**Rack for one backpack sprayer on a landscape trailer**

**Who and why**
- Landscape crews carry 15-litre backpack sprayers loose, and they tip, leak and break.
- We want a bolt-on mounting bracket that holds one sprayer upright.

**The sprayer**
- Full weight 225 N. Foot up to 340 mm wide and 150 mm deep.
- Tank 360 to 410 mm wide and 500 to 550 mm tall, to be held where the owner chooses, from half to three quarters of its height.
- Pump levers are left or right. The owner chooses which side stays open at the base.

**Mounting**
- On a 50 mm wide trailer rail with three 3/8 in button-head screws: two 203.2 mm apart, the third midway and offset 6.35 mm.
- Or on a flat trailer wall, with two 3/8 in lag screws one above the other.

**Loads**
- Jolt: 250 N forward at the upper restraint, with under 1 mm of lasting bend.
- Cornering: 110 N sideways.
- A hard pull by hand on any fastening, 150 N, bends nothing for good.
- The width setting holds 300 N.

**Limits**
- 520 mm wide, 240 mm deep and 560 mm high at the widest setting, webbing excluded. Mass 8 kg.
- One hand tool for assembly and setting; none for daily use.
- Any webbing is stock 25 mm (1 in), replaceable by the owner.
- Outdoors, with road salt and spray chemicals: 500 h of salt spray without red rust.

**Business**
- 3,000 a year, factory cost at most €35.
- We are a general metalwork firm with cutting, punching, pressing, bending, tube work, welding, machining and finishing. Suppliers offer castings, mouldings, fasteners, plating and sewn goods.

**Design reasoning**

**What the sprayer asks for**

Half of a 500 mm tank is 250 mm and three quarters of a 550 mm tank is 412 mm, so the upper restraint must move over that range above the foot. It must also close on tanks 360 to 410 mm wide. I split the 250 N jolt into 125 N forward at each side of the restraint. For the strap pull I take 150 N at 45 degrees inward, on a tank narrower than the restraint: 106 N forward and 106 N inward at each side.

**A tray, an upright and a cradle**

The sprayer stands on a tray with its back to a low wall. In front, the floor turns up in a lip 35 mm high; a lip turned down would leave only friction and the belt to keep the foot from sliding forward. An upright carries a cradle of two arms, and a belt closes the front. A belt alone would let the tank swing sideways.

| Choice | Taken | Rival | Why the rival loses |
|---|---|---|---|
| Frame | Bent sheet, eight bolts | Welded frame | Six bolts set height, width and open side, so welding saves only two and adds a jig |
| Upright | Channel 54 × 41 × 3 mm | Flat bar 54 × 7 mm | Similar mass, but 225 of 235 MPa in the jolt, and 8 mm of bend against 0.2 mm |
| Height | Row of holes | Long slot | Holes hold without friction, and 25.4 mm steps are fine enough |
| Width | Slot | Row of holes | A 25.4 mm pitch could leave that much gap beside the tank |

For the upright I take the top setting, 318 mm above the upper tray bolt: 250 N × 318 mm = 79.5 N·m. The channel's section modulus through a hole is about 2,350 mm³, which gives 34 MPa.

**Height: ten square holes**

Ten holes at 25.4 mm give nine positions for a pair of bolts. The cradle's middle then stands 229 to 432 mm above the floor. The flanges of tray and bracket have 58 mm notches that straddle the 54 mm upright.

**Width: a slotted arm under two bolt heads**

One arm is part of the upper bracket. The other is an L that slides on the front of the bracket. Two bolts 31.75 mm apart keep it level; a single square neck would let it tilt by at least 7 degrees. Their square necks run in a 10.4 mm slot and stop its ends after 73 mm. The space between the arms goes from 348 to 421 mm.

Friction holds the setting. At an assumed 5 kN a bolt and a coefficient of 0.15, 2 × 5,000 × 0.15 = 1,500 N.

**The cradle needs heavier steel**

The bracket's web is 48 mm high at the reliefs beside the upright, so its modulus is 48 × 4²/6 = 128 mm³. With the slider right out, 125 N acts 204 mm away: 25.5 N·m and 199 MPa.

The strap pull is harder: 106 N × (204 + 100) mm = 32 N·m, or 252 MPa. In the slider, the slot leaves 27.6 mm of height: 106 N × (91 + 96) mm = 20 N·m, or 270 MPa. Both are past the yield of S235, and 3 mm sheet would see 448 MPa at the reliefs. I choose 4 mm S355MC.

Between the bracket's two middle bolts the holes leave 42.4 mm of its 64 mm height. Even unclamped, the strap pull puts 106 N × 331 mm = 35 N·m there, or 310 MPa. A bracket 56 mm high would leave 34.4 mm and see 383 MPa, past the steel's 355.

**A side guard for either hand**

One side guard keeps the foot from sliding off, and the other end stays open for the pump lever. The guard has equal tabs at opposite corners. Turned half round about the left-right axis it becomes its own mirror image, so one piece fits both ends. The bracket is symmetric about its middle height and can be turned over too.

**Rail below, wall behind**

The floor repeats the rail's hole pattern. The upright hangs down behind the rail. For a wall, the upright, the tray's side flanges and the ears of tray and bracket all end 41 mm behind the tray wall, on one plane. One lag screw goes through a round hole below the tray, the other through a free square hole. The screws must cross the 38 mm hollow of the channel.

**Cut and bent, without dies**

If I assume €8,000 for a set of dies, five sets over three years add 40,000/9,000 = €4.44 to each rack, an eighth of the allowed cost. Laser and press brake need no dies of our own.

| Piece | Material | Process | What it asks of the shape |
|---|---|---|---|
| Base tray | 3 mm S235 | Laser, brush, brake, phosphate, powder | Round reliefs where bends meet; windows run through the bend |
| Backbone | 3 mm S235 | The same, two long bends | 48 mm inside width, more than the 41 mm legs |
| Upper bracket | 4 mm S355MC | The same, arm bent first | Flanges stop 10 mm before the arm's bend |
| Slider arm | 4 mm S355MC | Laser, one bend, tumble, phosphate, powder | Slot starts 5 mm past the bend |
| Side wall | 3 mm S235 | Laser, two bends, tumble, phosphate, powder | Tabs long enough to lie on the die |

Every bend has an inside radius of one thickness. Edges are rounded because powder thins on sharp ones and webbing chafes on them. The coat is 80 µm of polyester.

**One bolt, and webbing from stock**

All eight joints use a 3/8-16 × 1 in carriage bolt, a washer and a nylon-insert nut, plated with 8 µm of passivated zinc-nickel. Plain zinc usually shows red rust well before 500 h. The square neck stops the bolt turning, so one 9/16 in socket assembles and sets the rack. The neck is 5 mm long and the thinnest joint 6 mm, so the nut always clamps sheet. No nut or thread end faces the sprayer.

The polypropylene straps, acetal side-release buckle, tension lock and five slides are bought. The steel has closed slots, so the straps are threaded rather than sewn. Their tails are at least 75 mm long: a tail that slips out frees the tank, and 25 mm would leave little to slip. A vertical strap from the lip keeps the belt from riding up.

**Order of assembly**

1. Bolt the backbone behind the tray.
2. Bolt on the side wall, lower tab under the floor.
3. Bolt on the upper bracket, then the slider arm.
4. Thread the straps and buckle up.
5. Mount the rack.

**Check against the brief**

| Target | Verdict |
|---|---|
| 225 N sprayer | Met by sum at the floor's bend, hung on a wall: with the foot right forward, 225 N × 90 mm over 374 × 3²/6 mm³ = 36 MPa. The sheet round the bolts is to be tested |
| Foot 340 × 150 mm | Met: floor 374 mm wide; 163 mm from wall to lip bend, less 5 mm of bolt head, leaves 158 mm. The stiffening plate may take 8 mm of that |
| Tanks 360 to 410 mm wide | Met: 348 to 421 mm |
| Held 250 to 412 mm up | Met: 229 to 432 mm |
| Either side open | Met: the tray has the guard's bolt holes at both ends |
| Rail and wall mounting | Met in fit: 10.3 mm holes 203.2 mm apart, the third midway and offset 6.35 mm; two lag holes one above the other. The lag screws' hold in the wall under the jolt is still to be worked out |
| 250 N jolt, under 1 mm set | Missed: I expect local yielding at the rail screws until a plate stiffens the floor's bend, see below |
| 110 N cornering | Side wall by sum 105 MPa at its tab's bolt hole when pushed at mid height, 214 of 235 MPa at its top edge; the floor round that bolt, and a push towards the open side, to be tested. An arm pushed at its tip: 110 N × 99 mm over 73.6 mm³ = 148 of 355 MPa in the slider |
| 150 N pull | 252 MPa at the reliefs, or 266 at the worst angle, and 270 in the slider, of 355; the web between the bolt heads 310 or 334 unclamped, and to be tested. The lip's strap bar, taken as built in at both ends: 150 N × 63 mm / 8 over 6 × 3²/6 mm³ = 131 of 235 MPa. On the rail the pull also puts 150 N × 432 mm = 65 N·m into the floor's bend, which needs the stiffening plate first |
| Width holds 300 N | About 1,500 N by sum; to be tested |
| 520 × 240 × 560 mm | Met: 431 × 213 × 502 mm, or 468 mm wide with the side wall at the end away from the slider |
| 8 kg | To be checked with the stiffening plate: about 7.0 kg without it (tray 3.4, backbone 1.5, bracket 1.1, side wall 0.4, slider 0.2, fasteners 0.3, straps and fittings 0.1), which leaves 1.0 for the plate |
| One tool; none daily | Met for assembly and setting; the rail's button-head screws take a hex key |
| Stock 25 mm webbing | Met: slots 30, 30 and 63 mm long |
| 500 h salt spray | To be tested for the coat; cut edges carry less powder. The fasteners' zinc-nickel is commonly ordered for 720 h without red rust, and is to be tested with the coat |
| Spray chemicals | Not shown: coat, webbing and fittings have to be soaked in what the crews spray; acetal suffers from strong acids and chlorine bleach |
| €35 | Not costed, which has to be done before release, plate included; served by having no dies, no welding, one bolt size and a side wall that fits both ends |

**Trade-offs, and what must still change**

- The rail screws stand nearly in a row in a 3 mm floor. At the top setting the jolt puts 250 N × 432 mm = 108 N·m into the floor's bend: 193 MPa if evenly shared, which it is not. I expect local yielding at the screws and an estimated 13 mm of sway at the belt with the cradle 356 mm up, more at the top setting. Fatigue life is not worked out. A 4 mm tray would bring the rack to about 8.2 kg, over the limit. An L-shaped plate under the heads of tray bolts and rail screws must stiffen the bend instead; its thickness and fatigue life have to be worked out within the 8 kg.
- The sprayer has to be lifted over the 35 mm lip.
- The foot stands on low screw and bolt heads, not on flat floor.
- The straps are unsewn, and two slides hold three plies. The slides and the tension lock must be pulled wet at 310 N, which is the jolt's 125 N a side where the belt slants least, 24 degrees at the slider.
- That belt also draws the slider's arm inward with 281 N. With no tank against the arm, even the 64 mm bracket would see 125 N × 231 mm + 281 N × 100 mm = 57 N·m, or 504 MPa. The slider must therefore be set against the tank, and the jolt test must show that the tank props both arms. If it doesn't, bracket and slider need thicker sheet.
- On a wall, the nuts are out of reach: height, width and open side are set before mounting. The lower lag screw is driven from under the tray.

The model below still lacks the stiffening plate. That holds up its release; without the plate a sprayer could fall on the road.

design.py (build123d, millimetres) builds the pieces and their assembly, and ends with product, the parts list, where each made piece names the folder of its shop programs. Its other words: bodies: what moves as one, the first standing still; joins: how the copies of a body hold; joints: a tree, each at 0 in the pose drawn; after: joints that move first; holds_by: the pair that keeps a setting, or hand, or load; stops: copies that meet at the end of a range; order: each copy with the way it comes from, and how far; show: about six seconds of the product at work; stands: false if it is held, hung or bolted down; mounted: what a wall, door or bench holds; comes_out: pulls right out; slings: cloth or cord fast to two bodies; in_place: wound, tied or threaded where it sits; carries: the load of its use; yearly: how many are made in a year; spec: the ratings, loads, sizes and flows of such a product.

FILE: design.py
"""Backpack sprayer rack for a trailer: five bolted pieces of bent steel, and buckled straps."""
from math import copysign, sqrt

from build123d import *


INCH = 25.4

# All steel pieces; every bend has an inside radius of one thickness
# Cut edges are brushed or tumbled round for the coat and the webbing; they are drawn square
SHEET = 3
ARM_T = 4  # the bracket and the slider arm are of heavier sheet
HALF, BEND, ARM_HALF, ARM_BEND = SHEET / 2, 2 * SHEET, ARM_T / 2, 2 * ARM_T
CORNER_R, SKIRT_R = 6, 25
HOLE = 10.3  # 13/32 in, for 3/8 in mounting screws
SQUARE, SQUARE_R = 10.8, 1  # for the necks of 3/8 in carriage bolts, with room for coat and bends
GUIDE = 10.4  # the same where the necks guide the slider, with room for the coat
STRAP_SLOT, STRAP_BAR = 6, 6  # slots for 1 in webbing, and the bars that it loops round

# Backbone
POST_W, POST_H = 54, 502
POST_D = 41
PITCH, STEPS, TOP_HOLE = INCH, 10, 19
LAG_Z = 16  # hole for a 3/8 in lag screw into a trailer's wall

# Rearward flanges of tray and bracket
FLANGE_D, EAR_D, WINDOW_D = 22, 41, 34
EAR_FROM, EAR_TO = 113, 178
WINDOW_FROM, WINDOW_TO = 118, 163
NOTCH = POST_W + 4

# Base tray
TRAY_W, FLOOR_W, WALL_H = 390, 374, 147
TRAY_D, LIP_H, FLOOR_Z = 172, 35, 38  # the lip stands up from the floor; the backbone's foot hangs below it
SIDE_FLANGE_Z = 5
TRAY_BOLTS = (INCH, 4.5 * INCH)
SIDE_BOLT_Y, SIDE_BOLT_Z = -22, 57
FLOOR_BOLT_X, FLOOR_BOLT_Y = 171, 137
# The trailer's rail is drilled to match, for three 3/8 in button-head screws; the middle one is offset against rocking
RAIL_SPAN, RAIL_Y, RAIL_OFFSET = 8 * INCH, 35, INCH / 4
LIP_SLOT, LIP_NOTCH = 63, 3

# Side wall
SIDE_H, TAB_L = 84, 37
SIDE_END, SIDE_CLIP, TAB_TIP = 13, 25, 26
TAB_ROOT = TAB_TIP + TAB_L - BEND
SIDE_L = FLOOR_BOLT_Y - SIDE_BOLT_Y + 2 * SIDE_END
SIDE_X, SIDE_Y, SIDE_Z = -TRAY_W / 2 - HALF, (FLOOR_BOLT_Y + SIDE_BOLT_Y) / 2, SIDE_H / 2 - 2 * SHEET

# Upper bracket, in the fourth and fifth holes
BRACKET_H, BRACKET_END, ARM_X = 64, 152, 196
FLAT_H = BRACKET_H - 2 * ARM_BEND  # the web between its bends; it keeps this height along the fixed arm
BRACKET_Z = POST_H - TOP_HOLE - 3.5 * PITCH
BRACKET_BOLTS = (-PITCH / 2, PITCH / 2)
SLIDER_BOLTS = (-4.25 * INCH, -5.5 * INCH)
RELIEF_W = 4
SILL_Z, SILL_RELIEF_Z = 23.5, 21.5  # the web ends short of the bend in the windows, for one stroke to form the ear
ARM_Y, ARM_SLOT = 105, 30

# Carriage bolt 3/8-16 x 1 (ASME B18.5), washer 3/8 USS, nylon-insert nut 3/8-16
THREAD, THREAD_PITCH, BOLT_L = 3 / 8 * INCH, INCH / 16, INCH
HEAD_D, HEAD_H, NECK, NECK_L, NECK_R = 21, 5, 9.6, 5, 1.2
WASHER_D, WASHER_BORE, WASHER_T = INCH, 11.1, 2.1
NUT_AF, NUT_H, NUT_HEX = 14.3, 11.1, 8
NYLON_D, NYLON_SUNK = 10.8, 0.5
NUT_SLACK, NUT_OFF = 90, 360 * (BOLT_L - 2 * ARM_T - WASHER_T) / THREAD_PITCH  # degrees

# Slider arm, on the bracket's front face under the bolt heads, right out; each end of its slot stops on a bolt's neck
SLIDER_X, SLIDER_H, SLOT_FROM = -233, 38, 13
SLIDER_L = 140
NECK_STOP = GUIDE / 2 + NECK / 2 - NECK_R - sqrt((GUIDE / 2 - NECK_R) ** 2 - (NECK / 2 - NECK_R) ** 2)  # from the bolt's axis to that end
SLOT_L = SLIDER_BOLTS[0] + NECK_STOP - SLIDER_X - SLOT_FROM
TRAVEL = SLIDER_BOLTS[1] - NECK_STOP - SLIDER_X - SLOT_FROM

# 1 in webbing and its fittings, which lie along x with their faces toward z
WEB_W, WEB_T, LAYER = INCH, 1.2, 1.4
FITTING_W, FITTING_R, FITTING_SLOT, BAR_T = 34, 4, 27, 3
LEAD, TAIL, FOLD, SPLAY = 8, 25, 50, 5  # loose ends are at least TAIL + FOLD long
BELT_SPARE, RISER_SPARE = 105, 227  # spare webbing of the 22 in adjusting and the 30 in vertical strap
SLIDE_L, SLIDE_BAR, SLIDE_GAP = 24, 5, 5.5
LOCK_TAB, LOCK_END, LOCK_BARS = -23, 15, ((-8, -3), (3, 8))
BUCKLE_T, BUCKLE_WALL, BUCKLE_L = 9, 2, 35
MALE_END, MALE_BAR, FEMALE_BAR, FEMALE_END = -19, (-12, -8), (40, 45), 52
PRONG_T, PRONG_L, BARB_X, BARB = 2, 30, 13, 1.5
THUMB_D, THUMB_R = 8, 5
PRONG_Y = FITTING_W / 2 - BUCKLE_WALL - 0.3


def hanging(x, y, z, heading=0, sag=0):
    """Place of a fitting on the horizontal strap."""
    return Pos(x, y, z) * Rot(0, 0, heading) * Rot(0, sag, 0) * Rot(-90, 0, 0)


def upright(z):
    """Place of a fitting on the vertical strap."""
    return Plane((RISER_X, BELT_Y, z), x_dir=(0, 0, 1), z_dir=(0, 1, 0)).location


RISER_X, BELT_Y, BELT_Z = 14, TRAY_D + WEB_T + LAYER + BAR_T / 2, 331
SLIDER_TIP = hanging(SLIDER_X + ARM_HALF, ARM_Y, BRACKET_Z, 90)
ARM_TIP = hanging(ARM_X - ARM_HALF, ARM_Y, BRACKET_Z, -90)
LOCK = hanging(-98, BELT_Y - 12, BELT_Z + 20, 12, 14)
BUCKLE = hanging(54, BELT_Y, BELT_Z)
ADJUSTING_SLIDE = hanging(-192, 128, BRACKET_Z - 18, 24, 18)
MALE_SLIDE = hanging(-16, BELT_Y + LAYER, BELT_Z + 4)
FEMALE_SLIDE = hanging(140, 156, BELT_Z + 26, -35, -35)
LOW_SLIDE, HIGH_SLIDE = upright(100), upright(BELT_Z - 40)


def bent_strip(*corners, thickness=SHEET, radius=None):
    """Section of a strip whose middle line runs through the corners."""
    with BuildSketch() as section:
        with BuildLine():
            FilletPolyline(*corners, radius=radius or 1.5 * thickness)
        trace(line_width=thickness)
    return section.sketch


def square_holes(*centres, size=SQUARE):
    """Holes that keep carriage bolts from turning."""
    with BuildSketch() as holes:
        with Locations(*centres):
            RectangleRounded(size, size, SQUARE_R)
    return holes.sketch


def flange_plan(end, ear):
    """A rearward flange, from the backbone's notch outward. Its ear has a window."""
    step = [(EAR_FROM - EAR_D + FLANGE_D, -FLANGE_D), (EAR_FROM, -EAR_D), (end, -EAR_D)] if ear else [(end, -FLANGE_D)]
    with BuildSketch() as plan:
        Polygon((NOTCH / 2, BEND), (NOTCH / 2, -FLANGE_D), *step, (end, BEND), align=None)
        fillet(plan.vertices().filter_by_position(Axis.Y, -EAR_D, 0), CORNER_R)
        if ear:
            with Locations(((WINDOW_FROM + WINDOW_TO) / 2, 0)):
                RectangleRounded(WINDOW_TO - WINDOW_FROM, 2 * WINDOW_D, CORNER_R, mode=Mode.SUBTRACT)
    return plan.sketch


def make_base_tray():
    """Origin: middle of the wall's rear face, level with the top of the floor."""
    side, top, front = TRAY_W / 2 - HALF, WALL_H - HALF, TRAY_D - HALF
    flange = flange_plan(EAR_TO, ear=True)
    with BuildPart() as tray:
        # Top flange, wall, floor and lip
        with BuildSketch(Plane.YZ):
            add(bent_strip((-EAR_D, top), (HALF, top), (HALF, -HALF), (front, -HALF), (front, LIP_H)))
        extrude(amount=FLOOR_W / 2, both=True)
        fillet(tray.edges().filter_by(Axis.Y).filter_by(lambda e: abs(e.center().Z - LIP_H) < 0.1), SKIRT_R)
        with BuildSketch(Plane.XY.offset(WALL_H)):
            Rectangle(TRAY_W, 2 * EAR_D)
            add([flange, flange.mirror(Plane.YZ)], mode=Mode.SUBTRACT)
        extrude(amount=-BEND, mode=Mode.SUBTRACT)
        # Side flanges
        with BuildSketch(Plane.XY.offset(SIDE_FLANGE_Z)):
            add(bent_strip((-side, -EAR_D), (-side, HALF), (side, HALF), (side, -EAR_D)))
        extrude(amount=WALL_H - BEND - SIDE_FLANGE_Z)
        low, high = tray.edges().filter_by(Axis.X).group_by(Axis.Y)[0].group_by(Axis.Z)[:2]
        fillet(low, SKIRT_R)
        fillet(high, CORNER_R)
        # Round reliefs between the floor and the side flanges
        fillet(tray.edges().filter_by(Axis.Y).filter_by(lambda e: abs(e.center().Z - SIDE_FLANGE_Z) < 0.1 and e.center().Y > 0), HALF)
        # Bolt holes in side flanges, wall and floor
        with BuildSketch(Plane.YZ):
            add(square_holes((SIDE_BOLT_Y, SIDE_BOLT_Z)))
        extrude(amount=TRAY_W / 2, both=True, mode=Mode.SUBTRACT)
        with BuildSketch(Plane.XZ):
            add(square_holes(*[(0, z) for z in TRAY_BOLTS]))
        extrude(amount=-SHEET, mode=Mode.SUBTRACT)
        with BuildSketch():
            add(square_holes((-FLOOR_BOLT_X, FLOOR_BOLT_Y), (FLOOR_BOLT_X, FLOOR_BOLT_Y)))
            with Locations((-RAIL_SPAN / 2, RAIL_Y), (0, RAIL_Y + RAIL_OFFSET), (RAIL_SPAN / 2, RAIL_Y)):
                Circle(HOLE / 2)
        extrude(amount=-SHEET, mode=Mode.SUBTRACT)
        # Strap slot in the lip, under a notch that keeps the webbing below its upper edge
        with BuildSketch(Plane.XZ.offset(-TRAY_D)):
            with Locations(Pos(0, LIP_H, 0) * Rot(0, 0, 180)):
                Trapezoid(LIP_SLOT + 2 * LIP_NOTCH, LIP_NOTCH, 45, align=(Align.CENTER, Align.MIN))
            with Locations((0, LIP_H - LIP_NOTCH - STRAP_BAR - STRAP_SLOT / 2)):
                SlotOverall(LIP_SLOT, STRAP_SLOT)
        extrude(amount=SHEET, mode=Mode.SUBTRACT)
    return tray.part


def make_backbone():
    """Origin: foot of the web's front face."""
    side = POST_W / 2 - HALF
    with BuildPart() as post:
        with BuildSketch():
            add(bent_strip((-side, -POST_D), (-side, -HALF), (side, -HALF), (side, -POST_D)))
        extrude(amount=POST_H)
        fillet(post.edges().filter_by(Axis.X).group_by(Axis.Y)[0], CORNER_R)
        with BuildSketch(Plane.XZ):
            add(square_holes(*[(0, POST_H - TOP_HOLE - i * PITCH) for i in range(STEPS)]))
            add(square_holes(*[(0, FLOOR_Z + z) for z in TRAY_BOLTS]))
            with Locations((0, LAG_Z)):
                Circle(HOLE / 2)
        extrude(amount=SHEET, mode=Mode.SUBTRACT)
    return post.part


def arm_slot(tip):
    """The strap slot at the tip of an arm, in y and z."""
    with BuildSketch() as slot:
        with Locations((tip - STRAP_BAR - STRAP_SLOT / 2, 0)):
            RectangleRounded(STRAP_SLOT, ARM_SLOT, 2)
    return slot.sketch


def reliefs(start, end, root):
    """Two slots with round ends, up from root at the sides of a gap in the bracket's flange, in x and z."""
    with BuildSketch() as slots:
        with Locations((start + RELIEF_W / 2, root + ARM_BEND), (end - RELIEF_W / 2, root + ARM_BEND)):
            SlotOverall(2 * ARM_BEND, RELIEF_W, rotation=90)
    return slots.sketch


def make_upper_bracket():
    """Origin: on the web's rear face, between the bolts to the backbone."""
    top = BRACKET_H / 2 - ARM_HALF
    with BuildPart() as bracket:
        # Upper half of the channel
        with BuildSketch(Plane.YZ.offset(-BRACKET_END)):
            add(bent_strip((-EAR_D, top), (ARM_HALF, top), (ARM_HALF, 0), thickness=ARM_T))
        extrude(amount=BRACKET_END + EAR_TO)
        with BuildSketch(Plane.XY.offset(BRACKET_H / 2)):
            Rectangle(TRAY_W, 2 * EAR_D)
            add([flange_plan(EAR_TO, ear=True), flange_plan(BRACKET_END, ear=False).mirror(Plane.YZ)], mode=Mode.SUBTRACT)
        extrude(amount=-ARM_T, mode=Mode.SUBTRACT)
        # The web runs on flat into the notch, round the bolt; the flanges end in round reliefs
        with Locations((0, 0, BRACKET_H / 4)):
            Box(NOTCH - RELIEF_W, ARM_T, BRACKET_H / 2, align=(Align.CENTER, Align.MIN, Align.CENTER))
            Box(NOTCH - RELIEF_W, ARM_T, BRACKET_H / 2, align=(Align.CENTER, Align.MAX, Align.CENTER), mode=Mode.SUBTRACT)
        with BuildSketch(Plane.XZ):
            with Locations((WINDOW_FROM, SILL_Z)):
                Rectangle(WINDOW_TO - WINDOW_FROM, ARM_BEND, align=Align.MIN)
            add([reliefs(-NOTCH / 2, NOTCH / 2, FLAT_H / 2), reliefs(WINDOW_FROM, WINDOW_TO, SILL_RELIEF_Z)])
        extrude(amount=ARM_T, both=True, mode=Mode.SUBTRACT)
        mirror(about=Plane.XY)
        # Fixed arm
        with BuildSketch():
            add(bent_strip((EAR_TO, ARM_HALF), (ARM_X - ARM_HALF, ARM_HALF), (ARM_X - ARM_HALF, ARM_Y), thickness=ARM_T))
        extrude(amount=FLAT_H / 2, both=True)
        fillet(bracket.edges().filter_by(Axis.X).group_by(Axis.Y)[-1], CORNER_R)
        with BuildSketch(Plane.YZ.offset(ARM_X)):
            add(arm_slot(ARM_Y))
        extrude(amount=-ARM_T, mode=Mode.SUBTRACT)
        with BuildSketch(Plane.XZ):
            add(square_holes(*[(0, z) for z in BRACKET_BOLTS]))
            add(square_holes(*[(x, 0) for x in SLIDER_BOLTS], size=GUIDE))
        extrude(amount=-ARM_T, mode=Mode.SUBTRACT)
    return bracket.part


def make_slider_arm():
    """Origin: where the arm's outer face meets the plane that slides on the bracket."""
    tip = ARM_Y - ARM_T
    with BuildPart() as arm:
        with BuildSketch():
            add(bent_strip((SLIDER_L, ARM_HALF), (ARM_HALF, ARM_HALF), (ARM_HALF, tip), thickness=ARM_T))
        extrude(amount=SLIDER_H / 2, both=True)
        fillet(arm.edges().filter_by(Axis.X).group_by(Axis.Y)[-1] + arm.edges().filter_by(Axis.Y).group_by(Axis.X)[-1], CORNER_R)
        with BuildSketch(Plane.XZ):
            with Locations((SLOT_FROM + SLOT_L / 2, 0)):
                SlotOverall(SLOT_L, GUIDE)
        extrude(amount=-ARM_T, mode=Mode.SUBTRACT)
        with BuildSketch(Plane.YZ):
            add(arm_slot(tip))
        extrude(amount=ARM_T, mode=Mode.SUBTRACT)
    return arm.part


def make_side_wall():
    """Origin: its centre. It has the same tab at opposite corners, and so fits either end of the tray."""
    rear, top, tip, edge = -SIDE_L / 2, SIDE_H / 2 - HALF, -HALF - TAB_L, SIDE_H / 2 - BEND
    with BuildPart() as wall:
        # Upper half of the plate, with the outward tab
        with BuildSketch(Plane.XZ.offset(SIDE_L / 2)):
            add(bent_strip((0, 0), (0, top), (tip, top)))
        extrude(amount=-TAB_ROOT)
        with BuildSketch(Plane.XY.offset(top)) as tab:
            Polygon((HALF, rear), (HALF, rear + TAB_ROOT), (-HALF - BEND, rear + TAB_ROOT), (tip, rear + TAB_TIP), (tip, rear), align=None)
            fillet(tab.vertices().group_by(Axis.X)[0], CORNER_R)
            add(square_holes((SIDE_X + FLOOR_BOLT_X, rear + SIDE_END)), mode=Mode.SUBTRACT)
        extrude(amount=BEND, both=True, mode=Mode.INTERSECT)
        with BuildSketch(Plane.YZ) as plate:
            Polygon((rear, 0), (-rear, 0), (-rear, edge - SIDE_CLIP), (-rear - SIDE_CLIP, edge), (rear, edge), align=None)
            fillet(plate.vertices().filter_by(lambda v: v.X > 0 and v.Y > 0), CORNER_R)
            add(square_holes((rear + SIDE_END, SIDE_BOLT_Z - SIDE_Z)), mode=Mode.SUBTRACT)
        extrude(amount=HALF, both=True)
        add(wall.part.mirror(Plane.YZ).rotate(Axis.X, 180))
    return wall.part


def make_carriage_bolt():
    with BuildPart() as bolt:
        with BuildSketch(Plane.XZ):
            with BuildLine():
                Polyline((0, HEAD_H), (0, -BOLT_L), (THREAD / 2 - 1, -BOLT_L), (THREAD / 2, 1 - BOLT_L), (THREAD / 2, 0), (HEAD_D / 2, 0), (HEAD_D / 2, 0.5))
                TangentArc((0, HEAD_H), (HEAD_D / 2, 0.5), tangent=(1, 0))
            make_face()
        revolve(axis=Axis.Z)
        with BuildSketch():
            RectangleRounded(NECK, NECK, NECK_R)
        extrude(amount=-NECK_L)
    return bolt.part


def make_washer():
    with BuildPart() as washer:
        with BuildSketch():
            Circle(WASHER_D / 2)
            Circle(WASHER_BORE / 2, mode=Mode.SUBTRACT)
        extrude(amount=WASHER_T)
    return washer.part


def make_lock_nut():
    """A chamfered hexagon, and a crown that is rolled over the nylon ring."""
    with BuildPart() as nut:
        Cylinder(NUT_AF / sqrt(3), NUT_HEX, align=(Align.CENTER, Align.CENTER, Align.MIN))
        chamfer(nut.edges().filter_by(GeomType.CIRCLE), 1)
        with BuildSketch():
            RegularPolygon(NUT_AF / 2, 6, major_radius=False)
        extrude(amount=NUT_HEX, mode=Mode.INTERSECT)
        Cylinder(NUT_AF / 2 - 0.2, NUT_H, align=(Align.CENTER, Align.CENTER, Align.MIN))
        fillet(nut.edges().sort_by(Axis.Z)[-1], 1.5)
        with Locations((0, 0, NUT_H)):
            CounterBoreHole(THREAD / 2, NYLON_D / 2, NYLON_SUNK)
    return nut.part


def ladder(start, end, *slots):
    """The frame of a strap fitting, with slots (from, to) across it."""
    with BuildPart() as frame:
        with BuildSketch():
            with Locations(((start + end) / 2, 0)):
                RectangleRounded(end - start, FITTING_W, FITTING_R)
            for a, b in slots:
                with Locations(((a + b) / 2, 0)):
                    Rectangle(b - a, FITTING_SLOT, mode=Mode.SUBTRACT)
        extrude(amount=BAR_T / 2, both=True)
        fillet(frame.edges().filter_by(Plane.XY), 0.8)
    return frame.part


def make_slide():
    a, b = SLIDE_BAR / 2, SLIDE_BAR / 2 + SLIDE_GAP
    return ladder(-SLIDE_L / 2, SLIDE_L / 2, (-b, -a), (a, b))


def make_tension_lock():
    (a, b), (c, d) = LOCK_BARS
    return ladder(LOCK_TAB, LOCK_END, (a - BAR_T, a), (b, c), (d, d + BAR_T))


def make_male_buckle():
    """Origin: in the mouth of the female half."""
    a, b = MALE_BAR
    inner = PRONG_Y - PRONG_T
    with BuildPart() as male:
        add(ladder(MALE_END, 0, (a - BAR_T, a), (b, -BAR_T)))
        with Locations((-BAR_T / 2, 0, 0)):
            Box(BAR_T, FITTING_W, BUCKLE_T)
        with BuildSketch():
            with BuildLine():
                Polyline((PRONG_L, inner - 1), (BARB_X, inner), (0, inner), (0, PRONG_Y), (BARB_X, PRONG_Y), (BARB_X, PRONG_Y + BARB))
                TangentArc((BARB_X, PRONG_Y + BARB), (PRONG_L, inner - 1), tangent=(1, 0))
            make_face()
            mirror(about=Plane.XZ)
            Rectangle(PRONG_L, 3 * PRONG_T, align=(Align.MIN, Align.CENTER))
        extrude(amount=BUCKLE_T / 2 - BUCKLE_WALL - 0.1, both=True)
    return male.part


def make_female_buckle():
    """Origin: in its mouth."""
    a, b = FEMALE_BAR
    with BuildPart() as female:
        with BuildSketch(Plane.YZ):
            RectangleRounded(FITTING_W, BUCKLE_T, BUCKLE_WALL)
        extrude(amount=BUCKLE_L)
        add(ladder(BUCKLE_L - FITTING_R, FEMALE_END, (BUCKLE_L + 1, a), (b, b + BAR_T)))
        Box(BUCKLE_L - BUCKLE_WALL, FITTING_W - 2 * BUCKLE_WALL, BUCKLE_T - 2 * BUCKLE_WALL, align=(Align.MIN, Align.CENTER, Align.CENTER), mode=Mode.SUBTRACT)
        with BuildSketch():
            with GridLocations(0, FITTING_W, 1, 2), Locations(((BARB_X + PRONG_L + 1) / 2, 0)):
                RectangleRounded(PRONG_L + 1 - BARB_X, 2 * THUMB_D, THUMB_R)
        extrude(amount=BUCKLE_T, both=True, mode=Mode.SUBTRACT)
    return female.part


def lay(k):
    """How far layer k of webbing lies from the middle of a bar."""
    return BAR_T / 2 + WEB_T / 2 + k * LAYER


def through_slide(k, layers):
    """Layer k goes under a slide's outer bars and over its middle one."""
    x, low, out = SLIDE_BAR / 2 + WEB_T / 2 + k * LAYER, -lay(layers - 1 - k), SLIDE_L / 2 + 1
    return [(-out, low), (-x, low), (-x, lay(k)), (x, lay(k)), (x, low), (out, low)]


def round_bar(near, far, lead=LEAD, thickness=BAR_T):
    """Webbing comes in under a fitting, doubles round the bar between near and far, and leaves below itself."""
    way, skin = copysign(1, near - far), (thickness + WEB_T) / 2
    out, near, far = near + way * lead, near + way * WEB_T / 2, far - way * WEB_T / 2
    return [(out, -skin), (near, -skin), (near, skin), (far, skin), (far, -skin - LAYER), (out, -skin - LAYER)]


def tail(corners, splay, length=TAIL):
    """Adds the loose end of a strap after the last corner."""
    x, z = corners[-1]
    return [*corners, (x + copysign(length, x), z + splay)]

def folded(corners, rise, length=FOLD):
    """Lays the rest of a loose end back beside itself."""
    x, z = corners[-1]
    return [*corners, (x, z + rise), (x - copysign(length, x), z + rise)]


def free_length(start, end):
    """Webbing that curves from one plane to another; their x runs across it, their z along it."""
    reach = (end.origin - start.origin).length / 3
    poles = (start, 0), (start, reach), (end, -reach), (end, 0)
    rails = [Edge.make_bezier(*[plane.from_local_coords((x * WEB_W / 2, y * WEB_T / 2, z)) for plane, z in poles])
             for x, y in ((-1, -1), (1, -1), (1, 1), (-1, 1))]
    return Solid.make_loft([Wire.make_polygon([rail @ (i / 5) for rail in rails]) for i in range(6)])


def webbing(*runs):
    """A strap: it is threaded along each run (place, corners), and hangs free from one run to the next."""
    with BuildPart() as strap:
        leaving = None
        for place, corners in runs:
            plane = Plane(place * Plane.XZ.location)
            path = [plane.from_local_coords(corner) for corner in corners]
            if leaving:
                add(free_length(leaving, Plane(path[0], plane.z_dir, path[1] - path[0])))
            with BuildSketch(plane):
                add(bent_strip(*corners, thickness=WEB_T, radius=WEB_T))
            extrude(amount=WEB_W / 2, both=True)
            leaving = Plane(path[-1], plane.z_dir, path[-1] - path[-2])
    return strap.part

def make_female_strap():
    """Loops through the female buckle and the fixed arm, with both ends in one slide."""
    return webbing((FEMALE_SLIDE, folded(tail(through_slide(0, 3), -SPLAY), -4)[::-1]), (BUCKLE, round_bar(*FEMALE_BAR[::-1])[::-1]),
                   (FEMALE_SLIDE, through_slide(1, 3)), (ARM_TIP, round_bar(0, STRAP_BAR, 2, ARM_T)[::-1]),
                   (FEMALE_SLIDE, folded(tail(through_slide(2, 3)[::-1], SPLAY), 4)))


def make_male_strap():
    """Loops through the male buckle and the tension lock, with both ends in one slide.
    One end goes on through the vertical strap's loop, and back over it."""
    return webbing((MALE_SLIDE, folded(tail(through_slide(0, 3)[::-1], -SPLAY), -4)[::-1]), (BUCKLE, round_bar(*MALE_BAR)[::-1]),
                   (MALE_SLIDE, through_slide(1, 3)[::-1]), (LOCK, round_bar(*LOCK_BARS[1][::-1])[::-1]),
                   (MALE_SLIDE, folded(tail(through_slide(2, 3), 1, 34), 6, 35)))


def make_adjusting_strap():
    """Anchored in the slider arm; its long tail is pulled through the tension lock, and lies folded back."""
    pulled = folded(tail(round_bar(*LOCK_BARS[0], 2 * LEAD)[::-1], SPLAY, BELT_SPARE), BAR_T, BELT_SPARE)
    return webbing((LOCK, pulled[::-1]), (ADJUSTING_SLIDE, through_slide(0, 2)[::-1]),
                   (SLIDER_TIP, round_bar(0, -STRAP_BAR, 2, ARM_T)[::-1]), (ADJUSTING_SLIDE, folded(tail(through_slide(1, 2), 1), 6)))


def make_vertical_strap():
    """Anchored in the tray's lip; its top loop lies round the male strap."""
    over = FLOOR_Z + LIP_H - LIP_NOTCH + WEB_T / 2
    under = over - STRAP_BAR - WEB_T
    behind = -lay(1) - SHEET - WEB_T
    anchor = [(over + LEAD, -lay(0)), (under, -lay(0)), (under, behind), (over, behind), (over, -lay(1)), (over + LEAD, -lay(1))]
    top, inside, outside = (WEB_W + WEB_T) / 2, -lay(4), lay(1)
    loop = [(-TAIL, -lay(1)), (-top, inside), (top, inside), (top, outside), (-top, outside), (-TAIL, -lay(0))]
    return webbing((LOW_SLIDE, tail(through_slide(1, 2), 1, TAIL + FOLD)[::-1]), (upright(0), anchor), (LOW_SLIDE, through_slide(0, 2)),
                   (HIGH_SLIDE, through_slide(0, 2)), (upright(MALE_SLIDE.position.Z), loop),
                   (HIGH_SLIDE, tail(through_slide(1, 2)[::-1], 2 * SPLAY, RISER_SPARE)))


# Where each washer lies, with z toward its nut, and the steel that its bolt clamps: tray, side wall, bracket and slider
SEATS = [*[Pos(0, -SHEET, FLOOR_Z + z) * Rot(90, 0, 0) for z in TRAY_BOLTS],
         Pos(-TRAY_W / 2 + SHEET, SIDE_BOLT_Y, FLOOR_Z + SIDE_BOLT_Z) * Rot(0, 90, 0),
         Pos(-FLOOR_BOLT_X, FLOOR_BOLT_Y, FLOOR_Z - 2 * SHEET) * Rot(180, 0, 0),
         *[Pos(0, -SHEET, BRACKET_Z + z) * Rot(90, 0, 0) for z in BRACKET_BOLTS],
         *[Pos(x, 0, BRACKET_Z) * Rot(90, 0, 0) for x in SLIDER_BOLTS]]
GRIPS = [2 * SHEET] * 4 + [SHEET + ARM_T] * 2 + [2 * ARM_T] * 2

if __name__ == "__main__":
    bolt, washer, nut, slide = make_carriage_bolt(), make_washer(), make_lock_nut(), make_slide()
    assembly = Compound(children=[
        Pos(0, 0, FLOOR_Z) * make_base_tray(),  # Base tray-1
        Pos(0, 0, 0) * make_backbone(),  # Backbone-1
        Pos(SIDE_X, SIDE_Y, FLOOR_Z + SIDE_Z) * make_side_wall(),  # Side wall-1
        Pos(0, 0, BRACKET_Z) * make_upper_bracket(),  # Upper bracket-1
        Pos(SLIDER_X, ARM_T, BRACKET_Z) * make_slider_arm(),  # Slider arm-1
        *[seat * Pos(0, 0, -grip) * Rot(180, 0, 0) * bolt for seat, grip in zip(SEATS, GRIPS)],  # Carriage bolt
        *[seat * washer for seat in SEATS],  # Washer
        *[seat * Pos(0, 0, WASHER_T) * nut for seat in SEATS],  # Lock nut
        BUCKLE * make_male_buckle(),  # Male buckle-1
        BUCKLE * make_female_buckle(),  # Female buckle-1
        LOCK * make_tension_lock(),  # Tension lock-1
        *[place * slide for place in (FEMALE_SLIDE, MALE_SLIDE, ADJUSTING_SLIDE, LOW_SLIDE, HIGH_SLIDE)],  # Strap slide
        Pos(0, 0, 0) * make_female_strap(),  # Female strap-1
        Pos(0, 0, 0) * make_male_strap(),  # Male strap-1
        Pos(0, 0, 0) * make_adjusting_strap(),  # Adjusting strap-1
        Pos(0, 0, 0) * make_vertical_strap(),  # Vertical strap-1
    ])


def bolting(n):
    """Bolt n goes in from the sprayer's side, but bolt 3 from outside the side wall; washer and nut follow from the other."""
    out = Plane(SEATS[n - 1]).z_dir
    return [{"put": [f"Carriage bolt-{n}"], "from": -out, "travel": 30},
            {"put": [f"Washer-{n}"], "from": out, "travel": 25},
            {"put": [f"Lock nut-{n}"], "from": out, "travel": 25}]


STEEL = {"material": "mild steel S235", "finish": "black paint"}  # polyester powder over phosphate
ARM_STEEL = {**STEEL, "material": "structural steel S355"}  # S355MC, the cold-forming grade, which bends at half a thickness
FITTING = {"material": "acetal (POM)", "finish": "black plastic"}
WEBBING = {"bought": "polypropylene webbing 1 in, hot cut to length", "material": "fabric", "finish": "black fabric"}
SLACKENED = {"inner nut": NUT_SLACK, "outer nut": NUT_SLACK}
UNC = {"d": THREAD, "pitch": THREAD_PITCH}

product = {
    "name": "Backpack sprayer rack for a trailer",
    "yearly": 3000,
    "pieces": {
        "Base tray": {"folder": "base_tray", **STEEL},
        "Backbone": {"folder": "backbone", **STEEL},
        "Side wall": {"folder": "side_wall", **STEEL},
        "Upper bracket": {"folder": "upper_bracket", **ARM_STEEL},
        "Slider arm": {"folder": "slider_arm", **ARM_STEEL},
        "Carriage bolt": {"bought": "carriage bolt 3/8-16 x 1 in, ASME B18.5, zinc-nickel plated", "material": "steel", "finish": "zinc steel",
                          "threads": [{"male": True, **UNC, "from": [0, 0, -NECK_L], "to": [0, 0, -BOLT_L]}]},
        "Washer": {"bought": "flat washer 3/8 USS, zinc-nickel plated", "material": "steel", "finish": "zinc steel"},
        "Lock nut": {"bought": "nylon-insert lock nut 3/8-16, zinc-nickel plated", "material": "steel", "finish": "zinc steel",
                     "threads": [{"male": False, **UNC, "from": [0, 0, 0], "to": [0, 0, NUT_H - NYLON_SUNK]}]},  # the last turns are the nylon ring
        "Male buckle": {"bought": "side-release buckle 1 in", **FITTING},
        "Female buckle": {"bought": "side-release buckle 1 in", **FITTING},
        "Tension lock": {"bought": "ladder lock 1 in", **FITTING},
        "Strap slide": {"bought": "three-bar slide 1 in", **FITTING},
        "Female strap": WEBBING, "Male strap": WEBBING, "Adjusting strap": WEBBING, "Vertical strap": WEBBING,
    },
    "bodies": {"frame": ["Base tray-1"], "slider": ["Slider arm-1", "Strap slide-3"], "inner nut": ["Lock nut-7"], "outer nut": ["Lock nut-8"],
               "buckle": ["Female buckle-1", "Strap slide-1"]},
    # The owner threads the straps through the closed slots of the steel, so that no end can come sewn;
    # they hold by friction in slides and lock, with no knot
    "joins": [["Female strap-1", "Upper bracket-1", "tie"], ["Female strap-1", "Strap slide-1", "tie"], ["Female strap-1", "Female buckle-1", "tie"],
              ["Male strap-1", "Male buckle-1", "tie"], ["Male strap-1", "Strap slide-2", "tie"], ["Male strap-1", "Tension lock-1", "tie"],
              ["Adjusting strap-1", "Tension lock-1", "tie"], ["Adjusting strap-1", "Strap slide-3", "tie"], ["Adjusting strap-1", "Slider arm-1", "tie"],
              ["Vertical strap-1", "Base tray-1", "tie"], ["Vertical strap-1", "Strap slide-4", "tie"], ["Vertical strap-1", "Strap slide-5", "tie"]],
    # The height is set too: bolts 5 and 6 come out and go through any two neighbouring holes,
    # nine settings over 203, and the vertical strap is let out to suit; it stands here at one of them
    "joints": [
        *[{"name": name, "type": "screw", "on": "frame", "moves": name, "at": SEATS[n - 1].position, "axis": [0, -1, 0], "pitch": THREAD_PITCH,
           "range": [0, NUT_OFF], "comes_out": True, "holds_by": [f"Lock nut-{n}", f"Carriage bolt-{n}"]}
          for name, n in (("inner nut", 7), ("outer nut", 8))],
        {"name": "width", "type": "slide", "on": "frame", "moves": "slider", "at": SEATS[-1].position, "axis": [1, 0, 0], "range": [0, TRAVEL],
         "after": SLACKENED, "holds_by": ["Carriage bolt-8", "Slider arm-1"]},
        # Both prongs are squeezed first, and spring back into the windows on closing
        {"name": "unbuckle", "type": "slide", "on": "frame", "moves": "buckle", "at": BUCKLE.position, "axis": [1, 0, 0], "range": [0, 2 * PRONG_L],
         "comes_out": True, "holds_by": ["Male buckle-1", "Female buckle-1"]},
    ],
    "stops": [{"joint": "width", "at": 0, "between": ["Slider arm-1", "Carriage bolt-7"]},
              {"joint": "width", "at": TRAVEL, "between": ["Slider arm-1", "Carriage bolt-8"]}],
    "slings": [["Adjusting strap-1", "frame", "slider"], ["Female strap-1", "frame", "buckle"]],
    "order": [
        {"put": ["Base tray-1"]},
        {"put": ["Backbone-1"], "from": [0, -1, 0], "travel": 60}, *bolting(1), *bolting(2),
        {"put": ["Side wall-1"], "from": [-1, 0, 0], "travel": 60}, *bolting(3), *bolting(4),
        {"put": ["Upper bracket-1"], "from": [0, 1, 0], "travel": 60}, *bolting(5), *bolting(6),
        {"put": ["Slider arm-1"], "from": [0, 1, 0], "travel": 60}, *bolting(7), *bolting(8),
        # The fittings are threaded on in the hand, and the buckle is closed last, through the vertical strap's loop
        {"put": ["Female buckle-1", "Male buckle-1"], "from": [0, 1, 0], "travel": 30},
        {"put": ["Tension lock-1", *[f"Strap slide-{n}" for n in range(1, 6)]], "from": [0, 1, 0], "travel": 30},
        *[{"put": [f"{name} strap-1"], "in_place": "threaded"} for name in ("Female", "Male", "Adjusting", "Vertical")],
    ],
    "show": [{"move": {"unbuckle": PRONG_L + 10}, "seconds": 0.8},
             {"move": SLACKENED, "seconds": 0.8}, {"move": {"width": TRAVEL}, "seconds": 1.2}, {"move": {"width": 20}, "seconds": 1},
             {"move": {"inner nut": 0, "outer nut": 0}, "seconds": 0.8},
             {"move": {"unbuckle": 0}, "seconds": 0.8}],
    "carries": [{"on": ["Base tray-1"], "newtons": 225}],
    # The installer screws the floor to the trailer's rail, or the backbone to its wall
    "stands": False, "mounted": ["Base tray-1"],
    "spec": {"size": [428, 213, 502], "grams": 7000, "use": "vehicle, outdoor", "mates": [["Base tray-1", "holes 203.2"]],
             # A full sprayer in a corner and in a jolt, the belt pulled tight round a tank narrower than the cradle, and a hand on the backbone
             "loads": [{"on": "Slider arm-1", "newtons": 110, "way": [-1, 0, 0], "at": [SLIDER_X + ARM_T, ARM_Y / 2, BRACKET_Z]},
                       {"on": "Upper bracket-1", "newtons": 110, "way": [1, 0, 0], "at": [ARM_X - ARM_T, ARM_Y / 2, BRACKET_Z]},
                       {"on": "Side wall-1", "newtons": 110, "way": [-1, 0, 0], "at": [SIDE_X + HALF, SIDE_Y, FLOOR_Z + SIDE_Z]},
                       {"on": "Slider arm-1", "newtons": 125, "way": [0, 1, 0], "at": SLIDER_TIP.position},
                       {"on": "Upper bracket-1", "newtons": 125, "way": [0, 1, 0], "at": ARM_TIP.position},
                       {"on": "Slider arm-1", "newtons": 150, "way": [1, 1, 0], "at": SLIDER_TIP.position},
                       {"on": "Upper bracket-1", "newtons": 150, "way": [-1, 1, 0], "at": ARM_TIP.position},
                       {"on": "Backbone-1", "newtons": 100, "way": [0, 1, 0], "at": [0, -SHEET, POST_H]}]},
}
